Hand-over note after the visit to the stamping shop

They want a floor-standing, four-axis press-tending robot: it takes a sheet blank from one press, swings round, turns the blank and lays it in the next. Today a person stands there all shift. I see 300 a year, if one costs us at most 9,000 euros to make and tooling stays under 25,000 euros.

What they need:
- 5 kg, blank and grippers together, at any radius from 920 to 1,450 mm. Blanks are up to 400 mm square.
- At least 300 degrees of swing and 300 mm of lift, with the tool flange working from 880 to 1,180 mm above the floor. The blank turns by up to half a turn.
- Six blanks a minute, all day, between presses that face each other.
- Repeatable within ±0.5 mm at full reach. The flange may sink 2 mm at most when it picks up 5 kg.
- The last 500 mm of the arm enters the open press. There it may be 150 mm high, without grippers and their hoses.
- Tool flange to ISO 9409-1-50-4-M6. Blanks are held by vacuum, and there is no compressed air.
- Floor space 1.2 x 0.9 m, height 2.3 m. Opposite the gripper, nothing may sweep beyond 650 mm from the swing axis, because of an aisle.
- At most 350 kg in all, for their lifting gear. The floor is concrete and may be drilled.
- Single-phase 220 V, 2.4 kW. The air is oily and dusty; the electrics must meet IP22.
- If the power fails, the arm must not sink. The stop button and the fence gate must stop it safely.
- The operator's hand panel must be usable outside the fence, 2 m in front of the swing axis.

The designer's answer:

**What six blanks a minute ask of the axes**

A cycle may last 10 s. It holds two half-turns, four strokes in or out and four lifts. I set 221 deg/s for the swing, 1 m/s for the reach and 0.5 m/s for the lift.

At full reach and load the swing holds about 245 J at 3.86 rad/s, so its inertia is 2 x 245 / 3.86² = 33 kg m². With 230 N m it gains 7 rad/s² and needs 0.55 s to reach speed, so a half-turn takes 1.4 s. Four reach strokes of 530 mm take 2.5 s and four lifts of 200 mm take 2.0 s, with ramps of 0.1 s. That makes 7.3 s and leaves 2.7 s for gripping and signals.

**Keeping the tail out of the aisle**

The simplest arm is one beam that slides through the column. With guide blocks 248 mm long overall, centred on the axis, its tail would reach 124 + 530 = 654 mm back, before any cover. That misses the 650 mm limit.

So the arm has two stages. A fixed bed rides on the lift carriage, and a slide with the arm tube runs along it. The reach motor stands in the bed's tail. The tail cover's corner sweeps √(560² + 85²) = 566 mm.

The arm passes between two towers, over the swing axis, so that its stroke is radial. One tower with the arm beside it would be easier to reach into. It would hang the arm off-centre, though, and leave the lift screw's upper bearing on a free-standing post. Here a head plate ties both towers together.

**Sag decides the tube**

The tool axis lies 937 mm beyond the tube's front saddle. Under 49 N, a 60 x 60 x 4 aluminium tube (I = 471,000 mm⁴) sinks 49 x 937³ / (3 x 69,000 x 471,000) = 0.41 mm. The bed is an extruded channel 114 x 36. Taken alone (I = 254,000 mm⁴), it adds about 1.1 mm at the tip. A 50 x 50 x 3 tube would sink 0.93 mm. With the bed that uses up the whole 2 mm, before guides and column give at all. The steel guide rails, screwed down every 60 mm, stiffen the bed; I don't count on them.

**A flat wrist for the press opening**

A turn motor on top of the wrist would add 75 mm to the height that enters the press. I put the 100 W motor over the rear of the tube instead. A 9 mm belt inside the tube drives a 50:1 strain-wave reducer in the wrist. From the lid screws to the disc under the gripper bar the arm is 134 mm high, and at full reach 585 mm lie between the hood and the tool axis.

The axis gives 11 N m. A 400 mm blank of 5 kg has 0.13 kg m² and reaches 360 deg/s in 0.13 x 6.28 / 11 = 0.07 s, so this is ample. The motor's peak would give 0.32 x 3 x 50 = 48 N m, which is more than the reducer's 34, so the drive limits it to 30.

**Swing: a hole through the middle**

Ten leads and the vacuum hose must pass the swing axis. A motor in line with the reducer would block them. I use a hollow cycloidal reducer, 32.54:1, with the motor beside it on gears of 30 and 75 teeth: 81.35:1 in all. A 2.39 N m servo then gives 155 N m after losses. The cycle's root-mean-square load is 230 x √(2.2 / 10) = 108 N m. The reducer's own bearing carries the column.

Just outside the ±170 degree range, a pin on the turntable meets a sliding dog at 172 degrees. The dog compresses a urethane spring of 267 N/mm. In 54 mm this takes 389 J, against the 245 J of the swing and 140 J from a motor that drives on. That is too close for a nominal stiffness: the spring's load curve must be measured before release, and a soft one made thicker.

**Lift and reach**

The lift motor sits directly on a 25 x 10 ball screw. A belt between them would lower the column, but if it broke, the brake would no longer hold the arm. Height allows the direct drive. I estimate 53 kg on the screw, or 520 N, against 1,300 N rated. The 3.2 N m brake holds 3.2 x 2π / 0.01 = 2,010 N.

For the reach, the same screw would have to turn at 6,000 rpm. A toothed belt on a 30-tooth pulley needs 400 rpm, and a 3:1 gearhead brings the motor to 1,200. Its 280 N is more than the slide needs (even the whole 53 kg would average 53 x 10 x √(0.8 / 10) = 150 N), but swing, lift and reach then share one 750 W frame and one type of two-axis drive.

**Materials and processes with the tooling limit in mind**

- Towers, bed, posts and rails are sawn from aluminium extrusions. Guide seats and shoulders are milled in one set-up, so that the rails lie parallel.
- The base plate is 30 mm aluminium, 47 kg. In steel it would weigh 138 kg and break the mass limit.
- Carriage, slide, turntable and wrist are milled aluminium; bearing cup, tool flange and stop are turned or milled steel.
- The pedestal under the swing is welded steel. Its soles and head are faced after welding, because welding pulls them out of true.
- Covers and doors are laser-cut, folded steel. Moulded covers would look smoother, but several large moulds don't fit into 25,000 euros.
- The four feet are sand-cast iron; 1,200 a year carry a simple pattern.

Servos, reducers, guides, screw, belts, chains, vacuum pump, drives and switchgear are bought.

**Electrics, leads and hoses**

The base is the cabinet. Drives and switchgear hang on one plate, cooled by two fans that draw through filters. Sponge strips seal the doors and a rubber mat hugs the neck. An oil-free pump on the base plate makes the vacuum.

The harness is gripped on the base plate and again about 0.92 m higher, so that it twists instead of winding up. Two drag chains take leads and hose on to carriage and slide. Stop button and gate each open two channels of a safety relay: the drives brake, and 0.5 s later power and brake supply drop out. At full reach the swing needs 33 x 3.86 / 465 = 0.27 s.

**Assembly and service**

Pedestal and swing drive go onto the base plate before switchgear and cabinet. Column and arm are built on benches and lifted on; the lift chain, leads and covers follow. With the slide run back, the jaw screws of the reach belt's clamp stand behind the guide rails, so the belt can be changed with only covers off. A pin through a slot sets each axis to its reference.

**Check against the brief**

- Radius 920 to 1,450 mm: met as drawn, 1,285 - 365 and 1,285 + 165, but there the slide already touches its bumpers. The reach stops must move apart to leave room for tolerances. The drives carry 5 kg by calculation; a load test follows.
- Swing 340 degrees (300 asked), lift 340 mm (300), flange at 859 to 1,199 mm (880 to 1,180), turn ±180 degrees: met.
- Six a minute: 7.3 s of motion in 10 s; to be timed.
- ±0.5 mm: to be tested. Gear backlash gives 0.10 mm at full reach; each arc-minute of lost motion in the reducer adds 0.42 mm.
- Sag of 2 mm: to be tested. Tube and bare bed give 1.5 mm; guides and column come on top. Their share must be worked out; if it exceeds 0.5 mm, the bed needs a deeper section.
- Press opening: 134 mm high. The free length of 500 mm, counted to the tool axis, is met only from a radius of 1,365 mm outward; closer in, the hood's nose comes too near, so the robot must stand far enough from the press. For the hood that means at least 1,365 - 500 = 865 mm from the swing axis to the press's front, but a 400 mm blank, drawn in to 920 mm and turned during the swing, still sweeps up to 920 + 200 x √2 = 1,203 mm. Before release the stamping shop must say where the presses' fronts stand, and whether the blank can swing clear of them.
- Tool flange: met, four M6 on a 50 mm circle, pilot 31.5 mm.
- Own vacuum: the pump is there, the grip isn't shown. The cups must be sized for oily blanks at 3.86² x 0.92 = 14 m/s² in the swing.
- Floor space 1,054 x 786 mm over the feet (1,200 x 900 allowed), height 2,028 mm (2,300), tail 566 mm (650): met.
- Mass: the pieces add up to about 303 kg with the panel's stand. That leaves 47 kg of the 350 kg for leads and hoses, which come on top; to be weighed.
- 2.4 kW: to be measured. All motors at rating plus the pump would exceed it, but the 7.3 s cycle runs swing, reach and lift in turn.
- IP22: to be tested.
- Arm held without power: met, 2,010 N against 520 N.
- Stop button and gate: two channels each; to be tested, once their performance level is worked out.
- Hand panel at 2 m: met with a 3 m lead, of which 0.3 m down, 1.6 m along the floor and 0.7 m up take 2.6 m.
- Cost and tooling: not costed; both must be, against 9,000 and 25,000 euros, before release. Extrusions, folded covers and the shared motor frame serve them.

The swing stop works at 14 kN and protects only if the feet are anchored. So every robot comes with eight M12 anchors, two a foot, and is bolted down before its swing is first powered. Each foot is turned until its two holes stand clear of the base plate, one beyond either edge, and the floor is drilled through them. The anchors belong in the shop's concrete and aren't drawn. Before release, anchors and feet must still be shown to hold the stop's 14.4 kN x 0.182 m = 2.6 kN m.

Weak spots that stay open: swing and reach have no holding brake, so they can be pushed by hand without power. If the stamping shop can't allow that, both need braked motors. The harness twists by some 180 degrees a metre, all that its cable is meant for, and will need inspection. Its life at twelve swings a minute must be shown, or the clamps set further apart.

design.py (build123d, millimetres) builds the pieces and their assembly, and ends with product, the parts list, where each made piece names the folder of its shop programs. Its other words: bodies: what moves as one, the first standing still; joins: how the copies of a body hold; joints: a tree, each at 0 in the pose drawn; stops: copies that meet at the end of a range; couples: gears, screws, belts and cables; cables: drawn only; order: each copy with the way it comes from, and how far; show: about six seconds of the product at work; beside: lies by the product; slings: cloth or cord fast to two bodies; bends: pressed aside as the other moves; yearly: how many are made in a year; spec: the ratings, loads, sizes and flows of such a product; turn: leaves its place by turning; drives: what moves each axis; tools: tool points with their payload. Part 1 of 6:

FILE: design.py
"""Four-axis press-tending robot: swing, lift, reach and tool turn, 5 kg at a radius of 920 to 1450."""

import functools
import math

from build123d import *


def grid(us, vs):
    return [(u, v) for u in us for v in vs]


def both(a, about=0):
    return (about - a, about + a)


def row(first, pitch, count):
    return [first + pitch * k for k in range(count)]


def ring(d, count, start=0, about=(0, 0)):
    turns = [math.radians(start + 360 * k / count) for k in range(count)]
    return [(about[0] + d / 2 * math.cos(a), about[1] + d / 2 * math.sin(a)) for a in turns]


# ---- Screw threads: pitch, tap drill, clearance hole, counterbore
PITCH = {3: 0.5, 4: 0.7, 5: 0.8, 6: 1, 8: 1.25, 10: 1.5, 20: 2.5}
CORE = {3: 2.5, 4: 3.3, 5: 4.2, 6: 5, 8: 6.8, 10: 8.5, 20: 17.5}
CLEAR = {3: 3.4, 4: 4.5, 5: 5.5, 6: 6.6, 8: 9, 10: 11}
SINK = {4: 8, 5: 10, 6: 11, 8: 15, 10: 18}
KEYS = {8: (3, 5.2), 14: (5, 9), 19: (6, 12), 20: (6, 12.5)}  # DIN 6885: shaft -> key width, key top from the axis
CLINCH_D, STANDOFF_D = {4: (5.4, 7.9), 5: (6.4, 8.7)}, {3: 4.2, 4: 7.1}  # shank and body of pressed-in fasteners
LEAD_IN, FIT, TIGHT = 0.5, 0.04, 0.02  # chamfer at a seat's mouth; play of a pilot, off the shaft; grip of a pressed pin or ring
DOWEL_PLAY = 2  # a dowel that only clocks its piece stands in a slot, so much longer than it is thick
DOWEL_IN, DOWEL_ROOM = 12, 14  # a dowel 8 x 24 is pressed so far into one piece, and has so much room in the other
EDGE_BREAK = 0.3  # on the free cut edges of covers and stand; drawn at the windows and along the long rims
CUP_PINCH = 0.6  # the lift screw's bearings stand so far out of their seat, so that the cap squeezes them; a matched pair may be 0.5 short
NUT_FLATS, NYLOC_H = {4: 7, 5: 8, 16: 24, 20: 30, 25: 32}, {4: (3.2, 5)}

SWING_RANGE, LIFT_RANGE, REACH_RANGE, TURN_RANGE = (-170, 170), (-195, 145), (-365, 165), (-180, 180)
DECK_Z, TABLE_Z, SHELF_Z = 160, 675, 1024  # top of base plate, turntable and carriage shelf
SLIDE_X, TOOL_X = -230, -1285
ZERO_PINS = {"swing": 6, "lift": 10, "reach": 5, "turn": 5}  # a pin through a slot into a reamed hole sets each axis to its reference
ZERO_PLAY = 3  # the slot lies across the travel, and is so much longer than the pin is thick

# ---- Base; heights from the deck
BASE_X, BASE_W, BASE_T, BASE_R = (-385, 530), 640, 30, 40
FEET = grid((-330, 478), both(270))
FOOT_D, PAD_T, FOOT_TOP, STUD_TOP, LOCKNUT_H = 246, 3, 70, 63, 18
BALL_D, BALL_Z, BALL_SOCKET, SOCKET_ANGLE, STUD_HEX = 24, 60, 24.5, 118, (73, 89)  # the levelling screw turns and tilts on its ball
KEEPER_HOLE, KEEPER_WASHER_T = 9, 3  # a screw from below keeps the foot on the ball
FLOOR_BOLTS, FLOOR_BOLT_D, FLOOR_BOSS = ring(200, 4, 45)[:2], 14, 28  # for two M12 anchors a foot; it swivels out from under the plate for drilling
CAB_L, CAB_W, CAB_H, TOP_T, MAT_T = 750, 500, 418, 12, 1.5
TOP_POCKETS, TOP_POCKET = grid(both(244), [0]), (180, 416, 8)  # in the top plate's underside
POST, RAIL_T, RAIL_H = 70, 35, 70
SLOT_W, SLOT_LIP, SLOT_ROOM, SLOT_DEEP = 8, 2.5, 15, 9
GROOVE_IN, GROOVE_W, GROOVE_DEEP = 3, 2, 5  # holds the end panels
LONG_L, SHORT_L, OPENING_H = CAB_L - 2 * POST, CAB_W - 2 * POST, CAB_H - 2 * RAIL_H
LONG_BOLTS, SHORT_BOLTS = both(230), both(130)
POST_BOLTS = grid(both(CAB_L / 2 - POST / 2), both(CAB_W / 2 - POST / 2))
RAIL_BOLTS = grid(LONG_BOLTS, both(CAB_W / 2 - RAIL_T / 2)) + grid(both(CAB_L / 2 - RAIL_T / 2), SHORT_BOLTS)
RAIL_WALL = 4
SHEET, THIN = 1.5, 1.2  # column covers and cabinet; arm covers
DOOR_GAP, DOOR_DEEP = 2, 15
DOOR_W, DOOR_H = LONG_L / 2 - 1.5 * DOOR_GAP, OPENING_H - 2 * DOOR_GAP
SEAL_T, SEAL_YS = 3, (10.8, 14.8)  # sponge strip on the doors' edges, squeezed by a third: air comes in through the filters only
HINGE_ZS, HINGE_H, HINGE_T = both(86), 44, 5  # from the cabinet's mid height
HINGE_OUT, DOOR_SWING = 7, 174.5  # until the heads of the hinge screws meet
LOCK_IN, LOCK_CUT, CAM_PLAY = 40, (20, 62), 0.8
DOOR_BOLT_AT, CATCH_X, CATCH_BOLTS = (21, 8.25), -40, grid(both(26), [5])  # from the middle of the cabinet's side
STRIKE_SIZE = (44, 13)  # for the magnets, above and below in each lock door, welded on the inner side only
DOOR_EARTHS = grid(both(LONG_L / 2 - POST / 4), both(CAB_W / 2 - 72))
PANEL_X = CAB_L / 2 - GROOVE_IN
FAN_ZS, FAN_SIZE, FAN_T, FAN_HOLES = (-56, 67), 92, 25, grid(both(41.25), both(41.25))
AIR_INLETS, AIR_CUT, AIR_FRAME, MAT_ZS = grid(both(80), [45]), 125, 148, (-10, -2)  # two louvred filters in the socket panel
SWITCH_AT, GLANDS = (135, 96), [(-150, -108), (-118, -108)]
SOCKETS, INLET_AT = grid(row(-100, 50, 5), [-90]), (150, -50)  # four signal sockets and the pendant's; mains
SOCKET_KEYS = {"Infeed socket": 0, "Outfeed socket": 30, "Socket": 60, "Fence socket": 90}  # each takes only its own plug; the third is the line's
PANEL_EARTHS, EARTH_X = [(104, 96), (-150, -50)], 328  # on the fan panel and the socket panel, and their straps' place on the base plate
PUMP_AT, PUMP_FEET, MOUNT_H = (452, 10), grid(both(54), both(81)), 15

# ---- Pedestal and swing drive
LEG, LEG_WALL, LEG_AT, SOLE_BOLT = 50, 4, 95, 137
LEGS, SOLE_DOWELS = grid(both(LEG_AT), both(LEG_AT)), grid([0], both(LEG_AT))
SOLE_STOCK, SOLE_T = 12, 11  # soles, legs and head are one weldment; soles and head are faced parallel after welding
PEDESTAL_SIZE, PEDESTAL_WINDOWS = (312, 256), ((272, 86), (72, 194))  # the head, and its openings for motor, sleeve and grease nipple
PEDESTAL_HOLDS = grid(both(138), both(100))  # for the clamps while its seat is milled
FLANGE_BOLTS, FLANGE_DOWELS = grid(both(55), both(104)) + grid(both(112), both(55)), grid([0], both(112))  # screwed from below, where a key reaches them through the doors
FLANGE_Z, FLANGE_STOCK, FLANGE_T, FLANGE_D = 376, 20, 19.6, 280  # ground on both faces
NECK_Z, NECK_D, NECK_H = FLANGE_Z + FLANGE_T, 276, 86
STOP_TURN = 120  # the swing's stop lies opposite the pin, and between two of the neck's screws
NECK_BOLTS, NECK_DOWELS, NECK_GRIP = ring(250, 8, STOP_TURN + 22.5), ring(250, 2, STOP_TURN - 45), 32
SWING_ZERO_AT, SWING_ZERO_DEEP = ring(250, 1, STOP_TURN - 90), 12
REDUCER_D, REDUCER_PILOT, REDUCER_SEAT, REDUCER_FLANGE, OUTPUT_D = 222, 182, 50, 20, 150  # heights from the neck's foot
REDUCER_FIT = 0.12  # play of so large a pilot in a turned bore
REDUCER_BOLTS, OUTPUT_BOLTS, GEAR_BOLTS = ring(204, 8), ring(118, 8, 22.5), ring(82, 6)
OUTPUT_VENT, OUTPUT_DOWEL = ring(118, 2)
REDUCER_RATIO, MODULE, GEAR_TEETH, PINION_TEETH, BACKLASH = 32.54, 1.5, 75, 30, 0.12
GEAR_Z, GEAR_W, GEAR_BORE, PINION_HUB, PINION_W = 4, 14, 66, 13, 17
SWING_MOTOR_X = -MODULE * (GEAR_TEETH + PINION_TEETH) / 2
SLEEVE_D, SLEEVE_BORE, SLEEVE_L, SLEEVE_BOLTS = 50, 42, 148, ring(64, 4, 45)
HARNESS = {  # diameter of each lead, and its place in the clamps
    "valves": (5, -9, 9), "brake": (5, 0, 9), "lamp": (5, 9, 9), "reach motor": (7, -13.5, 0), "reach encoder": (6, -4.5, 0), "lift motor": (7, 4.5, 0), "lift encoder": (6, 13.5, 0),
    "turn encoder": (5, -9, -9), "turn motor": (5, -1, -9), "vacuum": (8, 8, -9), "earth": (4, 14.5, 8)}
CLAMP_D, ANCHOR_H, ANCHOR_T, ANCHOR_HALF, ANCHOR_BOLTS = 42, 76, 2, 34, grid([-52], both(20))  # the harness is gripped on the base plate
UPPER_CLAMP_AT, UPPER_CLAMP_Z = (-25, 112), 480  # and again on the column, 0.95 m on: it twists by 180 degrees a metre
DUCT_HALF, DUCT_FRONT, DUCT_GUARD, DUCT_ZS = 31, 80, 124, (150, 455)  # below that clamp it runs in a duct, clear of shelf, bed and slide over the whole lift
MOTOR_SEAL_STEP, REDUCER_SEAL_STEP, VENT_SEAL_STEP = (74.6, 1.15), (187.4, 1.5), (11.4, 1.15)  # the O-rings of 1.5 and 2 are squeezed by a quarter
GREASE_IN, NIPPLE_THREAD = (0, -85), 5.5  # grease enters under the gears and leaves through the turntable
ANVIL_WAY, LIP_SEAL_D, LIP_SEAL_W = 72, 75, 7  # a tube backs the bearing's inner ring while the reducer's input is pressed in; the seal then shuts that way from below
STOP_R, STOP_PIN_D, STOP_PIN_H, STOP_SPIGOT = 182, 28, 10, (20, 10)
STOP_PIN_AT = ring(2 * STOP_R, 1, STOP_TURN + 180)[0]
STOP_FLAT, STOP_BACK, STOP_RECESS, STOP_EAR, STOP_Z, STOP_H = 132, 156, 4, 18, 60, 44  # the bracket, from the swing axis and the neck's foot
STOP_BOLTS, STOP_DOWELS = grid(both(16), both(11, STOP_Z)), grid(both(31), [STOP_Z])
DOG_L, DOG_NOSE, DOG_TRAVEL, STOP_ROD = 50, 24, 56, 16
BUMPER_D, BUMPER_L, BUMPER_PRELOAD = 40, 180, 0.3  # 267 N/mm: in 54 mm one bumper takes the swing at full speed and load (245 J) and the motor at its peak (140 J)

# ---- Servos and gearheads: 80 and 40 frames
SERVO, SERVO_PILOT, SERVO_SHAFT, SERVO_FLANGE, SERVO_L, BRAKE_L, ENCODER_L = 80, 70, 19, 8, 84, 40, 20
SERVO_BOLTS, SMALL_BOLTS, SMALL_PILOT = ring(90, 4, 45), ring(46, 2, 135), 30
SWING_CORE = 52
GEARHEAD_L, GEARHEAD_PILOT, GEARHEAD_BOLTS, REACH_RATIO = 76, 60, ring(70, 4, 45), 3
WAVE_D, WAVE_FLANGE, WAVE_BODY, WAVE_PILOT, WAVE_OUTPUT, WAVE_FACE, TURN_RATIO = 79, 8, 60, 48, 42, -34, 50  # strain-wave reducer, size 17; heights from the wrist's underside
WAVE_BOLTS, WAVE_DOWEL, WAVE_SPIGOT, SMALL_SHAFT = ring(22, 6), ring(30, 1, 30)[0], 10, 8
BELT_PITCH, BELT_BACK, PULLEY_RIM = 5, 1.75, 2  # HTD 5M

# ---- Electrical plate: (x, z) of what it carries
PLATE_Y, PLATE_T, PLATE_L, PLATE_ZS = LEG_AT + LEG / 2, 3, 670, (50, 358)
PLATE_BOLTS = grid(both(LEG_AT), (90, 330))
DRIVE_XS, DRIVE_Z, DRIVE_W, DRIVE_H, DRIVE_EARS = (155, 225), 255, 60, 170, both(92)  # swing and lift; reach and turn; 90 clear of the fans
DRIVE_COLUMNS = both(14)  # each axis has its own motor and encoder plug
DIN_X, DIN_ZS, DIN_L, DIN_BOLTS = -232, (150, 295, 112), 200, both(92)  # the third rail lies on the plate's back
DIN_UNITS = {  # rail, place on it, width, height, depth, poles, tiers
    "Power supply-1": (0, -66, 40, 125, 118, 4, 1), "Mains terminals-1": (0, -24, 35, 56, 48, 5, 1), "Terminal strip-1": (0, 46, 84, 68, 56, 16, 2), "Breaker-1": (1, -70, 36, 82, 76, 2, 1),
    "Contactor-1": (1, -28, 45, 78, 88, 4, 1), "Contactor-2": (1, 18, 45, 78, 88, 4, 1), "Safety relay-1": (1, 64, 45, 100, 112, 6, 1), "Terminal strip-2": (2, -20, 84, 68, 56, 16, 2)}
DRIVE_PLUGS = ((-55, 36), (-5, 18), (13, 12), (30, 14), (56, 26), (78, 14))  # motor, encoder, stop, bus, power, control supply: level and height
CONTROLLER_AT, CONTROLLER_EARS = (-225, 222), both(92)
FILTER_AT, FILTER_EARS = (190, 85), both(50)
RESISTOR_AT, RESISTOR_SIZE, RESISTOR_EARS = (300, -10), (150, 30, 60), both(82)  # (x, y) on the base plate, which cools it, under the fans
BOARD_AT, BOARD_SIZE, BOARD_T, BOARD_HOLES, BOARD_LIFT = (0, 210), (130, 80), 1.6, grid(both(60), both(35)), 8
BOARD_PLUGS = {"supply": -26, "lower fan": 34, "upper fan": 22, "valves": -36, "brake": 0, "lamp": 36, "controller": -10}  # along their edges
EAR_T, EARTH_STUD = 4, (-185, 75)
EARTH_SCREWS = DOOR_EARTHS + [(EARTH_STUD[0], PLATE_Y - 8), HARNESS["earth"][1:], (EARTH_X, PANEL_EARTHS[0][0]), (-EARTH_X, -PANEL_EARTHS[1][0])]  # in the base plate: doors, plate, column, panels

# ---- Column; heights from the turntable
TOWER_W, TOWER_BACK, TOWER_SEAT, TOWER_L, TOWER_CHANNEL = 260, 192, 150, 855, 116
TOWER_PORTS, TOWER_PORT_Y = (-117, -68, 68, 117), 160
TOWER_BOLTS = grid(TOWER_PORTS, both(TOWER_PORT_Y))
TOWER_DOWELS, TOWER_DOWEL_DEEP = grid(both(66), [-174]), 10  # they tie the screw's two bearings to the rails
TABLE_T, TABLE_RECESS, HEAD_T = 25, 4, 20
HEAD_Z = TOWER_L + HEAD_T
LIFT_GUIDE = dict(w=23, h=22, block=(84, 48, 40), holes=grid(both(17.5), both(17.5)), thread=6, tap=8, bolt=6, clear=7, sink=9)  # size 25
REACH_GUIDE = dict(w=20, h=17.5, block=(77.5, 44, 30), holes=grid(both(18), both(16)), thread=5, tap=6, bolt=5, clear=6, sink=8.5)  # size 20
LIFT_RAIL_X, LIFT_RAIL_L, LIFT_RAIL_Z, LIFT_RAIL_HOLES = 88, 820, 425, row(-390, 60, 14)
SCREW_Y, SCREW_D, SCREW_LEAD, JOURNAL, SHAFT_END = -143, 25, 10, 20, 14
BEARING_D, BEARING_W, FLOATING_D, FLOATING_W = 47, 14, 37, 18
CUP_D, CUP_SPIGOT, CUP_SEAT, CUP_PILOT, CUP_FLANGE, CUP_CAP = 104, 72, 6, 76, 10, 6
CUP_BOLTS, CUP_CAP_BOLTS = ring(88, 4, 22.5), ring(59, 4)
LIFT_COUPLING_Z, LIFT_COUPLING_D, LIFT_COUPLING_L, LIFT_HUB_L = 899, 40, 66, 25  # motor and brake stand on the screw's own axis
LIFT_MOTOR_Z = LIFT_COUPLING_Z + LIFT_COUPLING_L + 10
RISER_H, RISER_GRIP = LIFT_MOTOR_Z - HEAD_Z - CUP_SEAT, 44
BUFFERS, BUFFER_H = grid(both(70), [-100]), 30
CABLE_HOLE, CABLE_HOLE_D, HEAD_EARTH = (0, 164), 36, (32, 164)
HEAD_WAYS = {"lift motor": (-5, -5), "lift encoder": (5, -5), "brake": (-5, 6), "lamp": (5, 6)}  # in that hole

# ---- Column covers
COLUMN_X, COLUMN_Y, COVER_Z, COVER_TOP, COVER_EDGE = TOWER_W / 2 + SHEET, 200, -13, 853, 166
BULGE_ANGLE, BULGE_FLAT, BULGE_CORNER, LID_SLOPE = 28, 12, 4, 58
COVER_BOLT_Y, COVER_BOLT_ZS = 177, row(43, 248, 4)
CAP_PROFILE = [(-COLUMN_X, 854), (-COLUMN_X, 1050), (-84, 1137), (82, 1137), (COLUMN_X, 966), (COLUMN_X, 854)]
CAP_BOLTS = grid(both(143), [TOWER_L + HEAD_T / 2])
HOUSING_Y, FLAP_Y = 165, 190
HOUSING_PROFILE = [(COLUMN_X + SHEET, COVER_TOP), (309, COVER_TOP), (398, 764), (297, COVER_Z), (COLUMN_X + SHEET, COVER_Z)]
WINDOW_W, WINDOW_ZS = 270, (27, 748)
FRONT_WINDOW_W, FRONT_WINDOW_ZS = 164, (125, 790)  # a finger's room round the arm at both ends of the lift
LAMP_Y, LAMP_D, LAMP_FOOT, LAMP_TIER = 120, 50, 54, 49
REAR_BELLOWS_X, FRONT_BELLOWS_X, PLEAT = 266, -152, 22

# ---- Carriage and bed; heights from the shelf
CARRIAGE_W, CARRIAGE_T = 240, 20
CARRIAGE_Y = LIFT_GUIDE["block"][2] - TOWER_SEAT
CARRIAGE_FACE = CARRIAGE_Y + CARRIAGE_T
CARRIAGE_ZS = (TABLE_Z + BUFFER_H - LIFT_RANGE[0] - SHELF_Z, TABLE_Z + TOWER_L - BUFFER_H - LIFT_RANGE[1] - SHELF_Z)
LIFT_BLOCKS = grid(both(LIFT_RAIL_X), (-78, 285))
LIFT_BLOCK_BOLTS = [(x + u, z + v) for x, z in LIFT_BLOCKS for u, v in LIFT_GUIDE["holes"]]
SHELF_T, SHELF_EDGE, SHELF_BOLTS = 20, 60, grid((-80, -15, 15, 80), [-10])
SHELF_DOWELS = grid(both(104), [-SHELF_T / 2])  # they level the arm and take its pitching moment
DATUM_PINS, DATUM_OUT = [(x - LIFT_GUIDE["block"][1] / 2 - 4, z) for x, z in LIFT_BLOCKS if x > 0], 5  # the master rail's blocks lie against them
GUSSET_X, GUSSET_T, GUSSET_YS, GUSSET_ZS = 52, 12, (-60, -15), (-48, -88)
NUT_ZS, NUT_D, NUT_FLANGE, NUT_HOUSING_BOLTS = (30, 105), 40, 12, grid(both(25), (64, 93))
NUT_BOLTS = [p for k, p in enumerate(ring(51, 8)) if k % 4 != 2]  # DIN 69051
NUT_FLOAT = 0.4  # the nut finds the screw's line before its own screws are tightened
LIFT_ZERO_AT = (-68, 160)  # this pin also holds the arm up while motor or brake are off
GREASER_ZS, GREASER_Y, GREASE_LINE_Y = (160, 230), -100, -119
GREASER_BOLTS = grid([GREASER_Y], (GREASER_ZS[0] + 7, GREASER_ZS[1] - 7))
BED_X, BED_W, BED_H, BED_CHANNEL, BED_FLOOR, FLANK_Y = (-640, 490), 114, 36, 66, 5, 45
BED_BOLTS, BED_DOWELS = grid((-110, -30, 30, 110), both(FLANK_Y)), grid(both(75), [FLANK_Y])
REACH_RAIL_X, REACH_RAIL_Y, REACH_RAIL_L, REACH_RAIL_HOLES = -130, 43, 810, row(-390, 60, 14)
RAIL_SHOULDER = 3  # each rail lies against a shoulder; seats and shoulders are milled in one set-up
REACH_MOTOR_X, REACH_SPAN, REACH_TEETH, REACH_BELT_W, REACH_PULLEY_Z = 428, 1025, 30, 25, 5.5
IDLER_X, IDLER_T, DRIVE_PLATE_T = REACH_MOTOR_X - REACH_SPAN, 8, 12
DRIVE_PLATE_BOLTS, IDLER_BOLTS = grid(both(47), both(FLANK_Y)), grid((0, -26), both(FLANK_Y))
IDLER_LIP, JACK_Z = (-56, -48), -9
PULLEY_WINDOW_D, REACH_ZERO_AT = 58, (290, -FLANK_Y)
BRIDGE_Z, BRIDGE_T, BRIDGE_BOLTS = 238, 3, grid((-30, 30), [256])
TIE_ROW_Y = 30  # here each lead is tied up to the bridge, before it crosses the turn motor's path
BRIDGE_TIES = grid((-220, -110, -50), both(22)) + grid(row(-35, 20, 6), [TIE_ROW_Y]) + grid([100], (52, 88))
LIFT_CHAIN = dict(w=50, h=22, bend=55, legs=(148, 98))  # at each end of the stroke one link still lies straight
REACH_CHAIN = dict(w=34, h=18, bend=38, legs=(108, 208))  # both bend their leads at 7.5 diameters or more
LIFT_CHAIN_Y, LIFT_CHAIN_Z, REACH_CHAIN_X, CHAIN_END_T = 110, 703, -348, 3  # middle of each loop, on column and slide
VALVE_AT, VALVE_BOLTS = (-18, -48), both(22)

# ---- Arm covers
TROUGH_SECTION = [(60, -THIN), (85, 53), (85, 88), (60, 114)]
TROUGH_NOSE, ARM_ROOT, TROUGH_TAB = (-635, -716, -716, -735), -136, (-311, 128)
TROUGH_BOLTS, PAN_BOLTS = grid(row(-600, 140, 4), both(FLANK_Y)), grid((180, 330, 455), both(FLANK_Y))
HOOD_STAYS, STAY_L = grid((-295, -160), [0]), 27  # they tie hood and chain bridge together
HOOD_TOP = BRIDGE_Z + BRIDGE_T + STAY_L + THIN
HOOD_STATIONS = [(-865, 48, 140, 234), (-760, 70, 140, 248), (-385, 70, 140, 248), (-315, 85 + THIN, 92, HOOD_TOP), (ARM_ROOT, 85 + THIN, 92, HOOD_TOP)]  # x, half width, bottom, top
HOOD_BEVEL, HOOD_BOLTS, DISPLAY_AT = 14, grid((-288, -160), [116]), (-180, 205)
PAN_Y, PAN_PROFILE = 72 + THIN, [(140, -THIN), (503, -THIN), (536, 131), (140, 131)]
TAIL_Y, TAIL_PROFILE = 84 + THIN, [(140, 236), (498, 236), (560, 179), (545, 113), (140, 113)]
TAIL_BOLTS, PAN_SIDE_BOLT = grid((200, 500), [122]), (400, 26)

# ---- Slide, from its middle under the tube, and wrist, from the tool axis
SLIDE_L, SLIDE_W, SLIDE_T = 264, 140, 12
SLIDE_Z = BED_H + REACH_GUIDE["block"][2] + SLIDE_T
REACH_BLOCKS, SLIDE_EDGE = grid(both(85), both(REACH_RAIL_Y)), 4  # the far rail's blocks lie against an edge so high, the near ones are tightened last
REACH_BLOCK_BOLTS = [(x + u, y + v) for x, y in REACH_BLOCKS for u, v in REACH_GUIDE["holes"]]
REACH_STOP_L, REACH_STOP_SUNK, REACH_STOP_TOP, REACH_BUMPER_Z = 22, 3, 86, SLIDE_Z - SLIDE_T / 2  # each stop stands in a slot across the bed's flank
REACH_STOPS = [(SLIDE_X - travel + way * (SLIDE_L / 2 + BUFFER_H + REACH_STOP_L / 2), FLANK_Y) for travel, way in zip(REACH_RANGE, (1, -1))]
SLIDE_NIPPLES = grid([-15], both(REACH_RAIL_Y))
CLAMP_X, CLAMP_L, CLAMP_BOLTS = 178, 88, grid(both(35), [15])
SLIDE_TAIL_YS, SLIDE_ZERO_AT = (-57, 29), (160, REACH_ZERO_AT[1])
JAW_HEEL, JAW_T, JAW_BOLTS = (-28, -24), 12, grid(row(-33, 22, 4), [-38])
TUBE, TUBE_WALL, TUBE_REAR, TUBE_DOWELS, TUBE_PLAY, WRIST_GAP = 60, 4, 130, grid(both(112), [0]), 0.5, 1
WRIST_X, WRIST_NOSE, WRIST_SLOPE_X, WRIST_BACK, WRIST_W, LID_T = TOOL_X - SLIDE_X, -70, -34, 50, 70, 2
SADDLE_X, SADDLE_L, SADDLE_W, SADDLE_H, SADDLE_Y, SADDLE_GAP = 118, 24, 100, 76, 40, 1
TURN_SPAN, TURN_TEETH, TURN_BELT_W, TURN_PULLEY_Z = 1125, 20, 9, 41  # the belt runs ahead of the reducer: 60 N at the motor's peak, tensioned to 35 N a run
TURN_MOTOR_X, TURN_TAKE_UP = WRIST_X + TURN_SPAN, (-8, 2)  # the motor slides forward to take its belt, and a screw draws it back
MOTOR_SADDLE_X, MOTOR_SADDLE_H, MOTOR_SADDLE_FOOT, MOTOR_SLOTS = (-30, 32), 67, 10, grid(both(15.5), both(47))
JACK_LUG, TURN_JACK_Z = 10, 70
TONGUE_BOLTS, TONGUE_DOWELS, LID_BOLTS = grid((72, 104), both(15)), grid((62, 110), [0]), grid((-18, 38), both(30))
HUB_D, HUB_H, HUB_BOLTS = 90, 38, ring(71, 6)
TOOL_Z, TOOL_D, TOOL_PILOT, TOOL_BOLTS, TOOL_DOWEL = -48, 63, 31.5, ring(50, 4, 45), (25, 0)  # ISO 9409-1-50-4-M6
BAR_L, BAR_W, BAR_T, DISC_T = 340, 40, 12, 12
TURN_ZERO_AT = (-52, 0)
MANIFOLD_X, MANIFOLD_L, MANIFOLD_H, MANIFOLD_BOLTS = -628, 156, 30, [(-30, -12), (30, 12)]
MANIFOLD_WINDOW, MANIFOLD_WINDOW_D = (-58, 0), 38  # the hoses are drawn out through it and pushed on before the manifold goes up
HOSE_Z, HOSE_CLIPS, CLIP_BOLT = -8, grid((-440, -310), [0]), (0, 13)  # the supply hose stays outside the tube, and so outside the turn belt's loop
HOSE_OUT_X, HOSE_OUT_D, HOSE_YS = -836, 36, row(-10.5, 7, 4)
MANIFOLD_OUTLETS = [(MANIFOLD_WINDOW[0] + 6 * (-1) ** k, y) for k, y in enumerate(HOSE_YS)]

# ---- Pendant stand
STAND_AT, STAND_TURN, STAND_T = (739, -205), 31, 5
STAND_W, STAND_WAIST, STAND_YS = 230, 152, (-90, 272)
STAND_BEND_Z, STAND_BEND_R, TRAY_SLOPE, TRAY_L, LIP_AT, LIP_H = 618, 65, 24, 215, 33, 32
PENDANT_SIZE, PENDANT_SHIFT = (244, 178, 46), 12

# ---- Datums of the links
CABINET = Pos(0, 0, DECK_Z)
NECK = CABINET * Pos(0, 0, NECK_Z)
STOP = NECK * Rot(0, 0, STOP_TURN - 90)  # +Y points outward
COLUMN = Pos(0, 0, TABLE_Z)
ARM = Pos(0, 0, SHELF_Z)
SLIDE = ARM * Pos(SLIDE_X, 0, SLIDE_Z)
WRIST = SLIDE * Pos(WRIST_X, 0, 0)
STAND = Pos(*STAND_AT, 0) * Rot(0, 0, STAND_TURN)
TRAY = Pos(0, STAND_BEND_R, STAND_BEND_Z) * Rot(TRAY_SLOPE, 0, 0) * Pos(0, 0, STAND_BEND_R)
HALVES = [Rot(0, 0, 0), Rot(0, 0, 180)]
OVER = Rot(180, 0, 0)


# ---- Features
SUB = Mode.SUBTRACT
ON = (Align.CENTER, Align.CENTER, Align.MIN)
IN = (Align.CENTER, Align.CENTER, Align.MAX)


def spots(points, side, level):
    """Places on the face that looks toward side ("+Z", "-Y", ...) at that level; points give the other two coordinates."""
    k = "XYZ".index(side[1])
    normal = [(1 if side[0] == "+" else -1) * (i == k) for i in range(3)]
    return [Location(Plane((*p[:k], level, *p[k:]), z_dir=normal)) for p in points]


def both_sides(points, axis, level):
    return spots(points, "+" + axis, level) + spots(points, "-" + axis, -level)


def moved(points, by):
    return [(u + by[0], v + by[1]) for u, v in points]


def deeper(at, depth):
    return [p * Pos(0, 0, -depth) for p in at]


def block(x, y, z, mode=Mode.ADD):
    with Locations((sum(x) / 2, sum(y) / 2, sum(z) / 2)):
        Box(abs(x[1] - x[0]), abs(y[1] - y[0]), abs(z[1] - z[0]), mode=mode)


def bosses(d, at, height):
    with Locations(*at):
        Cylinder(d / 2, height, align=ON)


def holes(d, at, depth):
    with Locations(*at):
        Cylinder(d / 2, depth, align=IN, mode=SUB)


def tapped(d, at, depth):
    """Blind threads, drilled three pitches deeper."""
    holes(d, at, depth)
    holes(CORE[d], at, depth + 3 * PITCH[d])


def reamed(d, at, depth):
    """Blind dowel holes, drilled 2 deeper."""
    holes(d, at, depth)
    holes(round(d) - 0.2, at, depth + 2)


def counterbored(d, at, thickness, sink=None):
    holes(CLEAR[d], at, thickness)
    holes(SINK[d], at, sink or d + 0.5)


def seat(d, at, depth):
    """A bore for a pilot or bearing, with its lead-in."""
    holes(d, at, depth)
    with Locations(*at):
        Cone(d / 2, d / 2 + LEAD_IN, LEAD_IN, align=IN, mode=SUB)


def slots(points, length, width, z, turn=0):
    with BuildSketch(Plane.XY.offset(z[0])) as sketch, Locations(*points):
        SlotOverall(length, width, rotation=turn)
    extrude(sketch.sketch, z[1] - z[0], mode=SUB)


def zero_slot(axis, place, depth, turn=0):
    """For the reference pin of an axis."""
    with BuildSketch(Plane(place)) as sketch:
        SlotOverall(ZERO_PINS[axis] + ZERO_PLAY, ZERO_PINS[axis] + TIGHT, rotation=turn)
    extrude(sketch.sketch, -depth, mode=SUB)


def dowel_slot(d, at, depth):
    """It lies at the second place and points at the first, where a pilot or dowel centres the piece."""
    first, second = [place.position for place in at]
    with BuildSketch(Plane(second, second - first, Plane(at[1]).z_dir)) as sketch:
        SlotOverall(d + DOWEL_PLAY, d + TIGHT)
    extrude(sketch.sketch, -depth, mode=SUB)


def break_edges(sheet, t, size, free):
    """Chamfers the cut edges of a sheet on both its faces. Those that free() doesn't name stay square, as in a weld seam."""
    def is_cut(edge):
        first, second = [face.normal_at(edge @ 0.5) for face in sheet.faces() if edge in face.edges()]
        return abs(first.dot(second)) < 0.1

    if size:
        chamfer([edge for edge in sheet.edges() if not edge.is_closed and edge.length > t + 0.001 and free(edge @ 0.5) and is_cut(edge)], size)


def prism(points, axis, span, mode=Mode.ADD, radius=0):
    """An outline in the other two coordinates, extruded along axis."""
    plane = {"X": Plane.YZ.offset(span[0]), "Y": Plane.XZ.offset(-span[1]), "Z": Plane.XY.offset(span[0])}[axis]
    with BuildSketch(plane) as sketch:
        Polygon(*points, align=None)
        if radius:
            fillet(sketch.vertices(), radius)
    extrude(sketch.sketch, span[1] - span[0], dir=plane.z_dir, mode=mode)


def turned(profile, mode=Mode.ADD):
    """Revolves (diameter, z) about Z."""
    with BuildSketch(Plane.XZ) as sketch:
        Polygon(*[(d / 2, z) for d, z in profile], align=None)
    revolve(sketch.sketch, Axis.Z, mode=mode)


def chamfered(*corners):
    """A turned profile from (diameter, z) and (diameter, z, chamfer)."""
    profile = []
    for k, (d, z, *size) in enumerate(corners):
        if not size:
            profile.append((d, z))
            continue
        for other in (corners[k - 1], corners[(k + 1) % len(corners)]):
            way = Vector((other[0] - d) / 2, other[1] - z).normalized() * size[0]
            profile.append((round(d + 2 * way.X, 3), round(z + way.Y, 3)))
    return profile


def bush(outside, bore, length, edge=LEAD_IN):
    return chamfered((bore, 0, edge), (outside, 0, edge), (outside, length, edge), (bore, length, edge))


def octagon(w, h, corner):
    a, b = w / 2, h / 2
    return [(a, corner - b), (a, b - corner), (a - corner, b), (corner - a, b), (-a, b - corner), (-a, corner - b), (corner - a, -b), (a - corner, -b)]


def key_on(shaft, z):
    width, top = KEYS[shaft]
    block((0, top), both(width / 2), z)


def keyway(shaft, z):
    width, top = KEYS[shaft]
    block((0, top + 0.3), both(width / 2), z, SUB)


def gear_teeth(teeth, z):
    """A spur gear of 20 degrees, with a tooth on +X."""
    pitch, angle = MODULE * teeth / 2, math.radians(20)
    base, root, tip = pitch * math.cos(angle), pitch - 1.25 * MODULE, pitch + MODULE
    roll = lambda r: math.tan(math.acos(min(base / r, 1))) - math.acos(min(base / r, 1))
    half = lambda r: (math.pi * MODULE - BACKLASH) / (4 * pitch) + roll(pitch) - roll(r)
    point = lambda r, k, side: (r * math.cos(2 * math.pi * k / teeth + side * half(r)), r * math.sin(2 * math.pi * k / teeth + side * half(r)))
    radii = (root, (root + tip) / 2, tip)
    with BuildLine() as tooth:
        ThreePointArc(*[point(r, 0, -1) for r in radii])
        Line(point(tip, 0, -1), point(tip, 0, 1))
        ThreePointArc(*[point(r, 0, 1) for r in radii[::-1]])
        Line(point(root, 0, 1), point(root, 1, -1))
    with BuildSketch(Plane.XY.offset(z[0])) as sketch:
        make_face([edge.rotate(Axis.Z, 360 * k / teeth) for k in range(teeth) for edge in tooth.edges()])
    extrude(sketch.sketch, z[1] - z[0], dir=(0, 0, 1))


def prism_skin(profile, half, closed=False):
    """Facets of a cover with this side view: the two sides, and a strip on each edge but the last."""
    skin = {name: [(x, y, z) for x, z in profile] for name, y in (("near", -half), ("far", half))}
    for k, (a, b) in enumerate(zip(profile, profile[1:] + profile[:closed])):
        skin[k] = [(a[0], -half, a[1]), (b[0], -half, b[1]), (b[0], half, b[1]), (a[0], half, a[1])]
    return skin


def outward(skin, inside):
    """Each facet's corners, anticlockwise from outside, and its normal."""
    names, found = list(skin), {}
    edges = lambda corners: list(zip(corners, corners[1:] + corners[:1]))
    normal = lambda corners: sum((Vector(a).cross(Vector(b)) for a, b in edges(corners)), Vector()).normalized()
    first = skin[names[0]]
    found[names[0]] = first if normal(first).dot(Vector(first[0]) - Vector(inside)) > 0 else first[::-1]
    while len(found) < len(skin):
        known = {edge for corners in found.values() for edge in edges(corners)}
        for name in set(names) - set(found):
            for corners in (skin[name], skin[name][::-1]):
                if any((b, a) in known for a, b in edges(corners)):
                    found[name] = corners
    return {name: (edges(found[name]), normal(found[name])) for name in names}


def fold(skin, inside, take, t):
    """Sheet under the facets named in take: each is bent from the first earlier one that it meets, at a radius of t.
    Where it meets any other facet of the skin, it stops at the inner corner, for a corner weld."""
    facets, ends, bends = outward(skin, inside), {}, {}
    owner = {edge: name for name, (edges, _) in facets.items() for edge in edges}
    for k, name in enumerate(take[1:], 1):
        parent, edge = next((p, (a, b)) for p in take[:k] for a, b in facets[p][0] if owner.get((b, a)) == name)
        bends[edge] = (parent, name)
    for name in take:
        edges, normal = facets[name]
        lines = []
        for a, b in edges:
            along, back = (Vector(b) - Vector(a)).normalized(), 0
            if (b, a) in owner:
                other = facets[owner[b, a]][1]
                convex, slope = normal.cross(other).dot(along) > 0, math.tan(math.radians(normal.get_angle(other)) / 2)
                back = t * slope * (1 + convex) if (a, b) in bends or (b, a) in bends else t * slope * convex + 0.1
            lines.append((Vector(a) + normal.cross(along) * back, along))
        corners = [p + u * ((q - p).cross(v).dot(normal) / u.cross(v).dot(normal)) for (p, u), (q, v) in zip(lines[-1:] + lines, lines)]
        ends.update(zip(edges, zip(corners, corners[1:] + corners[:1])))
        plane = Plane(corners[0], lines[0][1], normal)
        with BuildSketch(plane) as flat:
            Polygon(*[tuple(plane.to_local_coords(c))[:2] for c in corners], align=None)
        extrude(flat.sketch, t, dir=-normal)
    for (a, b), (parent, child) in bends.items():
        along, normal, other = (Vector(b) - Vector(a)).normalized(), facets[parent][1], facets[child][1]
        start, convex = ends[a, b][0], normal.cross(other).dot(along) > 0
        first, last = max(0, (ends[b, a][1] - start).dot(along)), min((p - start).dot(along) for p in (ends[a, b][1], ends[b, a][0]))
        with BuildSketch(Plane(start, along, along.cross(normal))) as cut:
            Polygon((first, -t), (last, -t), (last, 0), (first, 0), align=None)
        revolve(cut.sketch, Axis(start + normal * (-2 * t if convex else t), normal.cross(other)), normal.get_angle(other))


# ---- Base and cabinet
FOOT_TOPS = [(FOOT_D / 2, PAD_T), (121, 30), (84, 31), (82, 49), (52, 50), (50, FOOT_TOP)]
FOOT_HOLLOW = [(20, 38), (22, 61), (42, 60), (44, 42), (76, 41), (78, 23), (110, 22), (112, PAD_T)]
RIB_AT, RIB_Z, RIB_H, PAD_DS = 92, 26, 17, (FOOT_D - 2, FOOT_D - 30)
FOOT_UNDER, SOCKET_SLOPE = FOOT_HOLLOW[0][1], math.radians(SOCKET_ANGLE / 2)
SOCKET_APEX = BALL_Z - BALL_D / 2 / math.sin(SOCKET_SLOPE)
SOCKET_PROFILE = chamfered((0, SOCKET_APEX), (BALL_SOCKET, SOCKET_APEX + BALL_SOCKET / 2 / math.tan(SOCKET_SLOPE)), (BALL_SOCKET, FOOT_TOP), (0, FOOT_TOP))


def foot_casting(top):
    with BuildPart() as casting:
        with BuildSketch(Plane.XZ) as section:
            Polygon(*FOOT_TOPS[:-1], (FOOT_TOPS[-1][0], top), (0, top), (0, FOOT_HOLLOW[0][1]), *FOOT_HOLLOW, align=None)
            fillet([v for v in section.vertices() if v.X > 1 and PAD_T < v.Y < top], 3)
        revolve(axis=Axis.Z)
        with BuildSketch(Plane.XY.offset(RIB_Z)), PolarLocations(RIB_AT, 4):
            SlotOverall(46, 22)
        extrude(amount=RIB_H, taper=6)  # the pattern's wax fillets round the ribs are not drawn
        with BuildSketch(Plane.XY.offset(RIB_Z)), Locations(*FLOOR_BOLTS):
            Circle(FLOOR_BOSS / 2)
        extrude(amount=PAD_T - RIB_Z, taper=3)
    return casting.part


def make_foot():
    with BuildPart() as foot:
        add(foot_casting(FOOT_TOP))
        turned(SOCKET_PROFILE, SUB)
        holes(KEEPER_HOLE, [Pos(0, 0, FOOT_TOP)], FOOT_TOP)
        holes(FLOOR_BOLT_D, spots(FLOOR_BOLTS, "+Z", FOOT_TOP), FOOT_TOP)
    return foot.part


def make_foot_pad():
    with BuildPart() as pad:
        with BuildSketch():
            Circle(PAD_DS[0] / 2)
            Circle(PAD_DS[1] / 2, mode=SUB)
        extrude(amount=PAD_T)
    return pad.part


RESISTOR_BOLTS = moved(grid([0], RESISTOR_EARS), RESISTOR_AT)


def make_base_plate():
    with BuildPart() as plate:
        with BuildSketch(), Locations((sum(BASE_X) / 2, 0)):
            RectangleRounded(BASE_X[1] - BASE_X[0], BASE_W, BASE_R)
        extrude(amount=-BASE_T)
        holes(20, spots(FEET, "+Z", 0), BASE_T)
        holes(CLEAR[8], spots(POST_BOLTS, "+Z", 0), BASE_T)
        tapped(6, spots(RAIL_BOLTS, "+Z", 0), 15)
        tapped(10, spots(grid(both(SOLE_BOLT), both(LEG_AT)), "+Z", 0), 22)
        reamed(8 - TIGHT, spots(SOLE_DOWELS, "+Z", 0), 14)
        tapped(4, spots(RESISTOR_BOLTS, "+Z", 0), 10)
        tapped(5, spots(moved(PUMP_FEET, PUMP_AT) + EARTH_SCREWS + ANCHOR_BOLTS, "+Z", 0), 12)
    return plate.part


def t_slot(at, side):
    """A slot of 8 for T-nuts, in the face that looks toward side at that point of a section."""
    half = [(SLOT_W / 2, 0), (SLOT_W / 2, SLOT_LIP), (SLOT_ROOM / 2, SLOT_LIP), (SLOT_ROOM / 2, SLOT_DEEP - 2), (SLOT_ROOM / 2 - 2, SLOT_DEEP)]
    with Locations(Pos(*at) * Rot(0, 0, {"-v": 0, "+u": 90, "+v": 180, "-u": 270}[side])):
        Polygon(*half, *[(-u, v) for u, v in half[::-1]], align=None, mode=SUB)


def post_section():
    """From the inner corner; the round corner looks toward +X, +Y."""
    wall, mid = 2.5, POST / 2
    with BuildSketch() as hollow:
        with Locations((mid, mid)):
            Rectangle(POST - 2 * wall, POST - 2 * wall)
        fillet(hollow.vertices().sort_by_distance((POST, POST, 0))[0], mid - wall)
        for w, h, at in ((55, 23, (0, POST)), (23, 55, (POST, 0)), (wall, POST, (mid, mid)), (POST, wall, (mid, mid))):
            with Locations(at):
                Rectangle(w, h, mode=SUB)
        with Locations((mid, mid)):
            Circle(7, mode=SUB)
    with BuildSketch() as section:
        Rectangle(POST, POST, align=Align.MIN)
        fillet(section.vertices().sort_by_distance((POST, POST, 0))[0], mid)
        add(hollow.sketch, mode=SUB)
        t_slot((POST / 4, POST), "+v")
        t_slot((POST, POST / 4), "+u")
        groove = POST - GROOVE_IN - GROOVE_W / 2
        with Locations((0, groove), Pos(groove, 0) * Rot(0, 0, 90)):
            Rectangle(2 * GROOVE_DEEP, GROOVE_W, mode=SUB)
        with Locations((mid, mid)):
            Circle(CORE[8] / 2, mode=SUB)
    return section.sketch


POST_PORTS, POST_TAP = spots([(POST / 2, POST / 2)], "+Z", CAB_H) + spots([(POST / 2, POST / 2)], "-Z", 0), 22


def make_post():
    with BuildPart() as post:
        extrude(post_section(), CAB_H)
        holes(8, POST_PORTS, POST_TAP)
    return post.part


def rail_section():
    """The outer face looks toward -u."""
    with BuildSketch() as section:
        Rectangle(RAIL_T, RAIL_H)
        Rectangle(12, RAIL_H - 2 * RAIL_WALL, mode=SUB)
        Rectangle(RAIL_T - 5, 15, mode=SUB)
        for v in both(RAIL_H / 4):
            t_slot((-RAIL_T / 2, v), "-u")
            t_slot((RAIL_T / 2, v), "+u")
        with Locations(*grid(both(RAIL_T / 2 - GROOVE_IN - GROOVE_W / 2), both(RAIL_H / 2))):
            Rectangle(GROOVE_W, 2 * GROOVE_DEEP, mode=SUB)
    return section.sketch


def frame_rail(length, bolts):
    with BuildPart() as rail:
        extrude(Plane.YZ * rail_section(), length / 2, both=True)
        at = spots(grid(bolts, [0]), "+Z", RAIL_H / 2)
        counterbored(6, at, RAIL_H, RAIL_WALL)  # the screw passes the upper wall and bears on the lower
    return rail.part


DOOR_BOLT_HOLES = (4.8, spots(grid(both(DOOR_BOLT_AT[0]), [DOOR_BOLT_AT[1] - RAIL_T / 2]), "+Z", RAIL_H / 2), 7)  # one rail serves above and below
CATCH_TAPS = (4, spots([p for x in both(CATCH_X) for p in moved(CATCH_BOLTS, (x, DOOR_DEEP - RAIL_T / 2))], "+Z", RAIL_H / 2), RAIL_WALL)


def make_long_rail():
    with BuildPart() as rail:
        add(frame_rail(LONG_L, LONG_BOLTS))
        holes(*DOOR_BOLT_HOLES)
        holes(*CATCH_TAPS)
    return rail.part


def make_short_rail():
    return frame_rail(SHORT_L, SHORT_BOLTS)


STRIP_SECTION = [(4, 0), (4, 2.5), (4.4, 2.6), (3.4, 4.5), (2.8, 4.5), (2.8, 1.2)]
STRIP_OUTLINE = STRIP_SECTION + [(-u, v) for u, v in STRIP_SECTION[::-1]]
END_STRIP_L, MID_STRIP_L, STRIP_PLAY = CAB_H / 2 - HINGE_ZS[1] - HINGE_H / 2, 2 * HINGE_ZS[1] - HINGE_H, 1


def slot_strip(length):
    with BuildPart() as strip:
        prism(STRIP_OUTLINE, "Z", both((length - STRIP_PLAY) / 2))
    return strip.part


def make_long_strip():
    return slot_strip(LONG_L)


def make_short_strip():
    return slot_strip(SHORT_L)


def make_post_strip():
    return slot_strip(CAB_H)


def make_end_strip():
    return slot_strip(END_STRIP_L)


def make_mid_strip():
    return slot_strip(MID_STRIP_L)


def make_top_plate():
    with BuildPart() as plate:
        with BuildSketch():
            RectangleRounded(CAB_L, CAB_W, POST / 2)
            Circle(NECK_D / 2 + 2, mode=SUB)
        extrude(amount=TOP_T)
        counterbored(8, spots(POST_BOLTS, "+Z", TOP_T), TOP_T)
        holes(6, spots(RAIL_BOLTS, "+Z", TOP_T), TOP_T)
        with BuildSketch(), Locations(*TOP_POCKETS):
            RectangleRounded(*TOP_POCKET[:2], 30)
        extrude(amount=TOP_POCKET[2], mode=SUB)
    return plate.part


def make_top_mat():
    with BuildPart() as mat:
        with BuildSketch():
            RectangleRounded(CAB_L - 6, CAB_W - 6, POST / 2 - 3)
            Circle(NECK_D / 2 - 0.4, mode=SUB)  # it hugs the neck and seals the roof
        extrude(amount=MAT_T)
    return mat.part


PANEL_SIZE = (SHORT_L + 2 * GROOVE_DEEP - 1.5, OPENING_H + 2 * GROOVE_DEEP - 1)


def make_fan_panel():
    with BuildPart() as panel:
        with BuildSketch():
            Rectangle(*PANEL_SIZE)
            with Locations(*grid([0], FAN_ZS)):
                Circle(FAN_SIZE / 2 - 2, mode=SUB)
                with Locations(*FAN_HOLES):
                    Circle(CLEAR[4] / 2, mode=SUB)
            with Locations(SWITCH_AT):
                Circle(10.25, mode=SUB)
            with Locations(*GLANDS):
                Circle(8.25, mode=SUB)
            with Locations(PANEL_EARTHS[0]):
                Circle(CLINCH_D[5][0] / 2, mode=SUB)  # the earth nut is pressed into the bare sheet, and masked
        extrude(amount=-SHEET)
    return panel.part


def make_socket_panel():
    with BuildPart() as panel:
        with BuildSketch():
            Rectangle(*PANEL_SIZE)
            with Locations(*SOCKETS):
                Circle(10.25, mode=SUB)
            with Locations(INLET_AT):
                Circle(12.75, mode=SUB)
            with Locations(PANEL_EARTHS[1]):
                Circle(CLINCH_D[5][0] / 2, mode=SUB)
            with Locations(*AIR_INLETS):
                Rectangle(AIR_CUT, AIR_CUT, mode=SUB)
        extrude(amount=-SHEET)
    return panel.part


def door(lock):
    """Its face lies on y = 0 and its hinges on the -X edge."""
    skin = prism_skin(grid([-DOOR_W / 2], both(DOOR_H / 2)) + grid([DOOR_W / 2], both(DOOR_H / 2))[::-1], DOOR_DEEP / 2, True)
    skin = {name: [(x, y + DOOR_DEEP / 2, z) for x, y, z in corners] for name, corners in skin.items() if name != "far"}
    with BuildPart() as leaf:
        fold(skin, (0, DOOR_DEEP, 0), list(skin), SHEET)
        holes(CLINCH_D[5][0], spots(grid([POST / 4 - DOOR_GAP - DOOR_W / 2], HINGE_ZS), "-Y", 0), SHEET)
        if lock:
            block(both(LOCK_CUT[0] / 2, DOOR_W / 2 - LOCK_IN), (0, SHEET), both(LOCK_CUT[1] / 2), SUB)
        else:
            holes(CLINCH_D[4][0], both_sides([(DOOR_W / 2 + DOOR_GAP / 2 - DOOR_BOLT_AT[0], DOOR_BOLT_AT[1])], "Z", DOOR_H / 2), SHEET)  # its two bolts stand in the rails
    return leaf.part


def make_plain_door():
    return door(False)


def make_lock_door():
    return door(True)

def make_door_strike():
    foot = DOOR_GAP + SHEET
    with BuildPart() as strike:
        block(both(STRIKE_SIZE[0] / 2), (-SHEET, 0), (foot, foot + STRIKE_SIZE[1]))
    return strike.part


def make_pedestal_sole():
    with BuildPart() as sole:
        with BuildSketch():
            RectangleRounded(2 * SOLE_BOLT + 32, LEG + 16, 6)
        extrude(amount=SOLE_T)
        holes(CLEAR[10], spots(grid(both(SOLE_BOLT), [0]), "+Z", SOLE_T), SOLE_T)
        holes(8 + TIGHT, spots([(0, 0)], "+Z", SOLE_T), SOLE_T)
    return sole.part


LEG_L = FLANGE_Z - 2 * SOLE_T
LEG_TAPS = spots([(0, z - SOLE_T) for x, z in PLATE_BOLTS if x > 0], "+Y", LEG / 2)


def make_pedestal_leg():
    with BuildPart() as leg:
        with BuildSketch():
            RectangleRounded(LEG, LEG, 2 * LEG_WALL)
            RectangleRounded(LEG - 2 * LEG_WALL, LEG - 2 * LEG_WALL, LEG_WALL, mode=SUB)
        extrude(amount=LEG_L)
        holes(4, LEG_TAPS, LEG_WALL)
    return leg.part


def make_pedestal_head():
    """The flange's seat lies on z = 0."""
    top = SOLE_STOCK - SOLE_T
    with BuildPart() as head:
        with BuildSketch(Plane.XY.offset(top)):
            RectangleRounded(*PEDESTAL_SIZE, 20)
            for size in PEDESTAL_WINDOWS:
                RectangleRounded(*size, 5, mode=SUB)
        extrude(amount=-SOLE_STOCK)
        holes(FLANGE_D + 4, [Pos(0, 0, top)], top)
        holes(CLEAR[10], spots(FLANGE_BOLTS + PEDESTAL_HOLDS, "+Z", top), SOLE_STOCK)
        holes(8 - TIGHT, spots(FLANGE_DOWELS, "+Z", 0), SOLE_T)
    return head.part


def make_pedestal_flange():
    with BuildPart() as flange:
        with BuildSketch():
            Circle(FLANGE_D / 2)
        extrude(amount=-FLANGE_T)
        motor = (SWING_MOTOR_X, 0)
        seat(85 - TIGHT, spots([(0, 0)], "+Z", 0), 10)  # bearing 6813
        holes(76, spots([(0, 0)], "+Z", 0), 11)
        holes(ANVIL_WAY, spots([(0, 0)], "+Z", 0), FLANGE_T)
        seat(LIP_SEAL_D, spots([(0, 0)], "-Z", -FLANGE_T), LIP_SEAL_W)
        holes(52, spots([motor], "+Z", 0), FLANGE_T)
        holes(MOTOR_SEAL_STEP[0], spots([motor], "-Z", -FLANGE_T), MOTOR_SEAL_STEP[1])
        seat(SERVO_PILOT, spots([motor], "-Z", MOTOR_SEAL_STEP[1] - FLANGE_T), 2.5)
        tapped(6, spots(moved(SERVO_BOLTS, motor), "-Z", -FLANGE_T), 14)
        holes(10, spots(NECK_BOLTS + FLANGE_BOLTS, "+Z", 0), FLANGE_T)
        holes(6, spots([GREASE_IN], "+Z", 0), FLANGE_T)
        reamed(8 + TIGHT, spots(FLANGE_DOWELS, "-Z", -FLANGE_T), 11)
        reamed(8 - TIGHT, spots(NECK_DOWELS, "+Z", 0), DOWEL_IN)
    return flange.part


NECK_PROFILE = chamfered((220, 0), (NECK_D, 0, 1), (NECK_D, NECK_H, 1), (REDUCER_D + 4, NECK_H, 1), (REDUCER_D + 4, REDUCER_SEAT), (REDUCER_SEAL_STEP[0], REDUCER_SEAT),
                         (REDUCER_SEAL_STEP[0], REDUCER_SEAT - REDUCER_SEAL_STEP[1]), (REDUCER_PILOT, REDUCER_SEAT - REDUCER_SEAL_STEP[1], LEAD_IN),
                         (REDUCER_PILOT, 22), (212, 22), (212, 2.3), (220, 2.3))  # the last step holds the O-ring of 3
STOP_TAPS = [Rot(0, 0, STOP_TURN - 90) * p for p in spots(STOP_BOLTS, "+Y", STOP_FLAT)]
STOP_DOWEL_HOLES = (8 - TIGHT, [Rot(0, 0, STOP_TURN - 90) * p for p in spots(STOP_DOWELS, "+Y", STOP_FLAT)], 14)
STOP_FOOT, STOP_TAP = STOP_Z - STOP_H / 2, 14
NECK_SLOT = (8, spots(NECK_DOWELS, "-Z", 0), DOWEL_ROOM)


def make_swing_housing():
    with BuildPart() as housing:
        turned(NECK_PROFILE)
        counterbored(10, spots(NECK_BOLTS, "+Z", NECK_H), NECK_H, NECK_H - NECK_GRIP)
        tapped(10, spots(REDUCER_BOLTS, "+Z", REDUCER_SEAT), 18)
        reamed(8 + TIGHT, spots(NECK_DOWELS[:1], "-Z", 0), DOWEL_ROOM)
        dowel_slot(*NECK_SLOT)
        zero_slot("swing", Pos(*SWING_ZERO_AT[0], NECK_H), SWING_ZERO_DEEP, STOP_TURN - 90)
        with Locations(Rot(0, 0, STOP_TURN - 90)):
            block(both(NECK_D / 2), (STOP_FLAT, NECK_D), (STOP_FOOT - 1, NECK_H), SUB)  # a flat for the stop bracket
        tapped(10, STOP_TAPS, STOP_TAP)
        holes(*STOP_DOWEL_HOLES)
    return housing.part


GEAR_BLANK = chamfered((GEAR_BORE, 0, LEAD_IN), (MODULE * (GEAR_TEETH + 2), 0), (MODULE * (GEAR_TEETH + 2), GEAR_W), (GEAR_BORE, GEAR_W, LEAD_IN))
PINION_BLANK = chamfered((SERVO_SHAFT, -PINION_HUB, LEAD_IN), (38, -PINION_HUB, LEAD_IN), (38, 0), (MODULE * (PINION_TEETH + 2), 0), (MODULE * (PINION_TEETH + 2), PINION_W), (SERVO_SHAFT, PINION_W, LEAD_IN))


def make_centre_gear():
    with BuildPart() as gear:
        gear_teeth(GEAR_TEETH, (0, GEAR_W))
        seat(GEAR_BORE, spots([(0, 0)], "+Z", GEAR_W) + spots([(0, 0)], "-Z", 0), GEAR_W)
        counterbored(5, spots(GEAR_BOLTS, "-Z", 0), GEAR_W)
    return gear.part


PINION_TAP = (5, spots([(0, -PINION_HUB / 2)], "+X", 19), 9)


def make_swing_pinion():
    with BuildPart() as pinion:
        gear_teeth(PINION_TEETH, (0, PINION_W))
        turned(PINION_BLANK[:5] + [(SERVO_SHAFT, 0)])
        seat(SERVO_SHAFT, spots([(0, 0)], "+Z", PINION_W), PINION_W)
        keyway(SERVO_SHAFT, (-PINION_HUB, PINION_W))
        holes(*PINION_TAP)
    return pinion.part


SLEEVE_GROOVE = (-31.7, -29)
SLEEVE_PROFILE = chamfered((SLEEVE_BORE, 4, 2), (SLEEVE_BORE, -SLEEVE_L, 1), (SLEEVE_D, -SLEEVE_L, 1.5), (SLEEVE_D, SLEEVE_GROOVE[0]), (47, SLEEVE_GROOVE[0]),
                           (47, SLEEVE_GROOVE[1]), (SLEEVE_D, SLEEVE_GROOVE[1]), (SLEEVE_D, 0), (78, 0), (78, 4, LEAD_IN))


def make_cable_sleeve():
    with BuildPart() as sleeve:
        turned(SLEEVE_PROFILE)
        holes(CLEAR[4], spots(SLEEVE_BOLTS, "+Z", 4), 4)
    return sleeve.part


def make_harness_anchor():
    h, z, toe = ANCHOR_HALF, ANCHOR_H, ANCHOR_BOLTS[0][0] - 12
    strip = lambda a, b: [(a[0], -h, a[1]), (b[0], -h, b[1]), (b[0], h, b[1]), (a[0], h, a[1])]
    skin = {"web": strip((-h, z), (-h, ANCHOR_T)), "top": strip((h, z), (-h, z)), "foot": strip((-h, ANCHOR_T), (toe, ANCHOR_T))}
    with BuildPart() as anchor:
        fold(skin, (0, 0, z / 2), list(skin), ANCHOR_T)
        holes(CLAMP_D, spots([(0, 0)], "+Z", z), ANCHOR_T)
        holes(CLEAR[5], spots(ANCHOR_BOLTS, "+Z", ANCHOR_T), ANCHOR_T)
    return anchor.part


# ---- The swing's stop: from either side the pin drives a dog along a rod into a urethane spring
STOP_PIN_L = STOP_PIN_H + STOP_SPIGOT[1] - 0.5
STOP_PIN_TAPS = (8, spots([(0, 0)], "+Z", STOP_PIN_L), STOP_PIN_L)
STOP_PIN_PROFILE = chamfered((0, 0), (STOP_PIN_D, 0, LEAD_IN), (STOP_PIN_D, STOP_PIN_H, LEAD_IN), (STOP_SPIGOT[0] - FIT, STOP_PIN_H), (STOP_SPIGOT[0] - FIT, STOP_PIN_L, LEAD_IN), (0, STOP_PIN_L))
STOP_INSIDE, STOP_OUT = DOG_L / 2 + BUMPER_L - BUMPER_PRELOAD, STOP_R + BUMPER_D / 2
STOP_HALF, DOG_TOP = STOP_INSIDE + STOP_EAR, TABLE_Z - TABLE_T - 2 - DECK_Z - NECK_Z
STOP_ROD_BORES = both_sides([(STOP_R, STOP_Z)], "X", STOP_HALF)
STOP_ROD_TAPS = (6, spots(grid(both(STOP_HALF - STOP_EAR / 2), [STOP_Z]), "+Y", STOP_OUT), BUMPER_D / 2)


def make_stop_pin():
    with BuildPart() as pin:
        turned(STOP_PIN_PROFILE)
        holes(*STOP_PIN_TAPS)
    return pin.part


def make_stop_bracket():
    z, floor = both(STOP_H / 2, STOP_Z), STOP_BACK - STOP_RECESS
    with BuildPart() as bracket:
        block(both(STOP_HALF), (STOP_FLAT, STOP_OUT), z)
        block(both(STOP_INSIDE), (STOP_BACK, STOP_OUT), z, SUB)
        block(both(DOG_L / 2 + DOG_TRAVEL), (floor, STOP_BACK), z, SUB)  # the dog's heel runs in it, and ends the stroke
        counterbored(10, spots(STOP_BOLTS, "+Y", floor), floor - STOP_FLAT)
        holes(8 + TIGHT, spots(STOP_DOWELS, "+Y", floor), floor - STOP_FLAT)
        seat(STOP_ROD, STOP_ROD_BORES, STOP_EAR)
        holes(*STOP_ROD_TAPS)
    return bracket.part


def make_stop_dog():
    heel = STOP_BACK - STOP_RECESS + 0.3
    with BuildPart() as dog:
        block(both(DOG_L / 2), (heel, STOP_OUT), both(BUMPER_D / 2, STOP_Z))
        block(both(DOG_NOSE / 2), (heel, STOP_OUT), (STOP_Z, DOG_TOP))
        seat(STOP_ROD + 0.1, spots([(STOP_R, STOP_Z)], "+X", DOG_L / 2), DOG_L)
    return dog.part
